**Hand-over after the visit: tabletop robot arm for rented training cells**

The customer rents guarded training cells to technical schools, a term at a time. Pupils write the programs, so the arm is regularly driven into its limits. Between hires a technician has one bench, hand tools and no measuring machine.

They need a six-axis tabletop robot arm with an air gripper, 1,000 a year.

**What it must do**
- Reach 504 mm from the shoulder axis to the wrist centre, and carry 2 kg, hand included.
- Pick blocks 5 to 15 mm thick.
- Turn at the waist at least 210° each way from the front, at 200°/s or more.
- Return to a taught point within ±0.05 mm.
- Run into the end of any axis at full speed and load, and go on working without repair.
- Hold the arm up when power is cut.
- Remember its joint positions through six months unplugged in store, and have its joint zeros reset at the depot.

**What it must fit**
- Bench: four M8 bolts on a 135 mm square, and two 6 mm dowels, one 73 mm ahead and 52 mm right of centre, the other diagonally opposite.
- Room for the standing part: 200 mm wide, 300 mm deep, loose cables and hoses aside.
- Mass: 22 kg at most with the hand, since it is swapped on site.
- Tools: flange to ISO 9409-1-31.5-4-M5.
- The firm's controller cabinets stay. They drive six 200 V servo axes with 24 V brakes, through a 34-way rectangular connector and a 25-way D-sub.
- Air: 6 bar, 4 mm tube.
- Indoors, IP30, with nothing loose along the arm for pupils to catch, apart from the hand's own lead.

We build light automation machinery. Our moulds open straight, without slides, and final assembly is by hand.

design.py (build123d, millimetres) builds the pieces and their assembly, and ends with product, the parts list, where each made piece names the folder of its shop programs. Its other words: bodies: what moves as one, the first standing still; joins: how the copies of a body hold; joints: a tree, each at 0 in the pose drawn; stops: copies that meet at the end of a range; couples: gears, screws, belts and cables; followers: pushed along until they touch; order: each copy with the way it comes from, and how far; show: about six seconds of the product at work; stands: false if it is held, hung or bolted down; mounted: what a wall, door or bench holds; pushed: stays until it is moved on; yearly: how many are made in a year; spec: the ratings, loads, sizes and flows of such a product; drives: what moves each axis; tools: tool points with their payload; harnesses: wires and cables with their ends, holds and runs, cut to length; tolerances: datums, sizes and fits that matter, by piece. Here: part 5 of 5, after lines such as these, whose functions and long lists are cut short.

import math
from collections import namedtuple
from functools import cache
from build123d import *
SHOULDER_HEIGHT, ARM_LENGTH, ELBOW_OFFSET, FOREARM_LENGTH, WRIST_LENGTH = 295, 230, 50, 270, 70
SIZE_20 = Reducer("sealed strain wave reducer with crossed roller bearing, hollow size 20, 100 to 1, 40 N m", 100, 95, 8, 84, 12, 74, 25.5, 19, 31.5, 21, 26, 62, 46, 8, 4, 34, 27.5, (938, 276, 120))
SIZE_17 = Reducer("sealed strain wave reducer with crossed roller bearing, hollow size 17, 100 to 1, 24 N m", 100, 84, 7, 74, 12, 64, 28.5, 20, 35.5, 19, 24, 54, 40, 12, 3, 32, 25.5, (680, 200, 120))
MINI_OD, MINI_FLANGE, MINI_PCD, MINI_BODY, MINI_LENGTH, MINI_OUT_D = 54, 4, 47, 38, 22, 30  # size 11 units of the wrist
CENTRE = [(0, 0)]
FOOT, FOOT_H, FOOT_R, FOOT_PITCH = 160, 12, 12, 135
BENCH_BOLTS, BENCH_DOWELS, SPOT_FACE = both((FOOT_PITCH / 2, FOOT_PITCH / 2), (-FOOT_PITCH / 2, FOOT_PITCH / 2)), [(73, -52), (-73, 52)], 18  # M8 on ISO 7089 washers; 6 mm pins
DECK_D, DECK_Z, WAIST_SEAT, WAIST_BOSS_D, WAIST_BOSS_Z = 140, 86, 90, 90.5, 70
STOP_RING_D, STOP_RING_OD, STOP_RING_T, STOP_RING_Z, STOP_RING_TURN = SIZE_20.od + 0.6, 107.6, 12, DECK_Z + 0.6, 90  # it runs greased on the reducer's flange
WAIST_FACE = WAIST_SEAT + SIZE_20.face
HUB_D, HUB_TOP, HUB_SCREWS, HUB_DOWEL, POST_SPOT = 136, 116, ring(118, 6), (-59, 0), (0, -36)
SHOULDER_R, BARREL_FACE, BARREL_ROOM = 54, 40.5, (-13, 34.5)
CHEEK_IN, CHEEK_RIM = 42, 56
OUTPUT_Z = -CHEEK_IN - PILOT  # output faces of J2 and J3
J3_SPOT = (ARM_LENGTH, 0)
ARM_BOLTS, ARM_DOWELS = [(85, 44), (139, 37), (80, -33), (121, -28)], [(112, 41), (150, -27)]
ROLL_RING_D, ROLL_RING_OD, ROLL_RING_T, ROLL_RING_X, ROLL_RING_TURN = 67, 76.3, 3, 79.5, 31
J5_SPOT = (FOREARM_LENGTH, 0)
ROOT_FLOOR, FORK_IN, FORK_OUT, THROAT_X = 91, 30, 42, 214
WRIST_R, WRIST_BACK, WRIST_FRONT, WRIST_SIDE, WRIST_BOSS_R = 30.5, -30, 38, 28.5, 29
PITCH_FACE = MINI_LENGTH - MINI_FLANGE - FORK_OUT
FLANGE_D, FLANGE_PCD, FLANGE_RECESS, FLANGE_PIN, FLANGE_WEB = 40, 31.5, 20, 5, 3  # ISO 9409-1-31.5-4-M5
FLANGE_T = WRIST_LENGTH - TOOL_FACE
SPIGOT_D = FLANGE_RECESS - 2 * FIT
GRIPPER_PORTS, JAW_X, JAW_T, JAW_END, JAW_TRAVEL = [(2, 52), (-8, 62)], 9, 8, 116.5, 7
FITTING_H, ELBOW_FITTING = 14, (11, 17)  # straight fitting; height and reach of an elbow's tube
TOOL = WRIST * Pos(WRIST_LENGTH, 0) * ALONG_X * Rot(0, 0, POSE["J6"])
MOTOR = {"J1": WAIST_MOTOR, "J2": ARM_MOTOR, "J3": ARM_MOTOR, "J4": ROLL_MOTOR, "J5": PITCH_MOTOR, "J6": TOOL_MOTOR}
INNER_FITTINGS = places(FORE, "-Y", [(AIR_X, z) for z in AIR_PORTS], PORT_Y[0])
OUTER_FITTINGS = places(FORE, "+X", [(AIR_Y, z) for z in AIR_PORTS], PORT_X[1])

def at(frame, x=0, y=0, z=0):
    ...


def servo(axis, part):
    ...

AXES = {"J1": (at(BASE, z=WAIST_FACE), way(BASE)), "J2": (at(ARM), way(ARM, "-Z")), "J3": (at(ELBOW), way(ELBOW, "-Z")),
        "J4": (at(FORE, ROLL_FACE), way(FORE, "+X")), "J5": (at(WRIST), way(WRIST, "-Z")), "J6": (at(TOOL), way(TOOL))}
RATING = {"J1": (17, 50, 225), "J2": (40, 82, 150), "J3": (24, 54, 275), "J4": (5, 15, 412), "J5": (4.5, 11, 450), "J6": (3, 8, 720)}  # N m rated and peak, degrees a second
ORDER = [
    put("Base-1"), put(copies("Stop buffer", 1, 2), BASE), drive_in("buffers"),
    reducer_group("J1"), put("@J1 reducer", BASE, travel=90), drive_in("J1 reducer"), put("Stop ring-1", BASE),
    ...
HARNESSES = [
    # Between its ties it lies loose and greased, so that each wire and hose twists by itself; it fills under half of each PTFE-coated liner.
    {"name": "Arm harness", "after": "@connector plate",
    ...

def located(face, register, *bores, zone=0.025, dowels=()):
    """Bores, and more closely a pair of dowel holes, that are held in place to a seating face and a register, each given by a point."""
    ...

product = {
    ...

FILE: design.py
    # The hard stops of J2 and J3 (bumpers) and of J5 (a pin in a groove) lie just past the controller's ranges, and so are not listed
    "stops": [{"joint": "stop ring", "at": -STOP_RING_TURN, "between": ["Stop ring-1", "Stop buffer-1"]}, {"joint": "stop ring", "at": STOP_RING_TURN, "between": ["Stop ring-1", "Stop buffer-2"]},
              *[{"joint": "roll stop ring", "at": end, "between": ["Roll stop ring-1", "Elbow-1"]} for end in (-ROLL_RING_TURN, ROLL_RING_TURN)],
              *[{"joint": f"jaw {k}", "at": end, "between": [f"Gripper jaw-{k}", "Gripper body-1"]} for k in (1, 2) for end in (0, JAW_TRAVEL)]],
    "drives": [*[{"joint": axis, "by": [servo(axis, "stator"), servo(axis, "rotor")], "rated": rated, "peak": peak, "speed": speed, "brake": bool(MOTOR[axis].brake)} for axis, (rated, peak, speed) in RATING.items()],
               *[{"joint": f"jaw {k}", "by": ["Gripper body-1", f"Gripper jaw-{k}"], "rated": 90, "peak": 100, "speed": 60} for k in (1, 2)]],
    "tools": [{"on": "Tool flange-1", "at": at(TOOL), "payload_kg": 2}],
    "order": ORDER,
    "harnesses": HARNESSES,
    "show": [{"move": {"J2": 40, "J3": 7, "J5": -47}, "seconds": 1.1},
             {"move": {"jaw 1": JAW_TRAVEL, "jaw 2": JAW_TRAVEL}, "seconds": 0.3},
             {"move": {"J1": 45, "J2": 25, "J3": -42, "J4": 80, "J5": -20, "J6": 45}, "seconds": 1.4},
             {"move": {"J1": -60, "J2": 58, "J3": -24, "J4": 0, "J5": -34, "J6": -60}, "seconds": 1.6},
             {"move": {"jaw 1": 0, "jaw 2": 0}, "seconds": 0.3},
             {"move": {axis: 0 for axis in AXES}, "seconds": 1.3}],
    "tolerances": {"Base": located([0, FOOT / 2 - 3, 0], [SIZE_20.body / 2, 0, WAIST_SEAT - 8], *[(*spot, 4) for spot in BENCH_DOWELS], zone=0.1),
                   "Waist hub": located([0, SIZE_20.out_d / 2 - 3, WAIST_FACE], [SIZE_20.out_d / 2, 0, WAIST_FACE - 1], (*HUB_DOWEL, HUB_TOP - 4), zone=0.04),
                   "Shoulder": located([SIZE_20.pcd / 2, SHOULDER_HEIGHT, OUTPUT_Z + SIZE_20.face], [SIZE_20.body / 2, SHOULDER_HEIGHT, BARREL_ROOM[0] - 5], (0, SHOULDER_HEIGHT, BARREL_FACE - 3)),
                   "Upper arm": located([ARM_BOLTS[1][0], ARM_BOLTS[1][1] + 6, CHEEK_IN], None, *[(*spot, OUTPUT_Z + 1) for spot in CENTRE + [J3_SPOT]],
                                        zone=0.05, dowels=[(*spot, CHEEK_IN - 4) for spot in ARM_DOWELS]),
                   "Arm cheek": located([ARM_BOLTS[1][0], ARM_BOLTS[1][1] + 6, CHEEK_IN], None, *[(*spot, CHEEK_IN + 3) for spot in CENTRE + [J3_SPOT]],
                                        zone=0.05, dowels=[(*spot, CHEEK_IN + 3) for spot in ARM_DOWELS]),
                   "Elbow": located([SIZE_17.pcd / 2, 0, OUTPUT_Z + SIZE_17.face], [0, -SIZE_17.body / 2, BARREL_ROOM[0] - 5], (0, 0, BARREL_FACE - 3)),
                   "Forearm": located([THROAT_X + 20, 0, -FORK_OUT], [FOREARM_LENGTH, MINI_BODY / 2, -FORK_IN - 6], (*J5_SPOT, FORK_IN + 6)),
                   "Wrist": located([MINI_OUT_D / 2 - 2, 0, PITCH_FACE], [MINI_OUT_D / 2, 0, PITCH_FACE - 1], (0, 0, WRIST_SIDE - 3), zone=0.04),
                   "Tool flange": {"general": "ISO 2768-fH", "datums": [[0, FLANGE_PCD / 2, FLANGE_T], [0, FLANGE_RECESS / 2, FLANGE_T - 3]],
                                   "features": [{"at": [FLANGE_PCD / 2, 0, FLANGE_T - 3], "size": "H7", "position": 0.02}]},
                   "Gripper adapter": {"general": "ISO 2768-mK", "datums": [[0, -FLANGE_PCD / 2, 0], [0, SPIGOT_D / 2, -2]],
                                       "features": [{"at": [FLANGE_PCD / 2, 0, 3], "size": "H7", "position": 0.02}]}},
    "stands": False,
    "mounted": ["Base-1"],
    "spec": {"grams": 19800, "ip": 30, "mates": [["Tool flange-1", "PCD 31.5"]],
             "flows": [{"of": "air", "bar": 6, "in": at(inner, z=FITTING_H - 1), "out": at(outer, z=FITTING_H - 1), "bore": 2} for inner, outer in zip(INNER_FITTINGS, OUTER_FITTINGS)]},
}
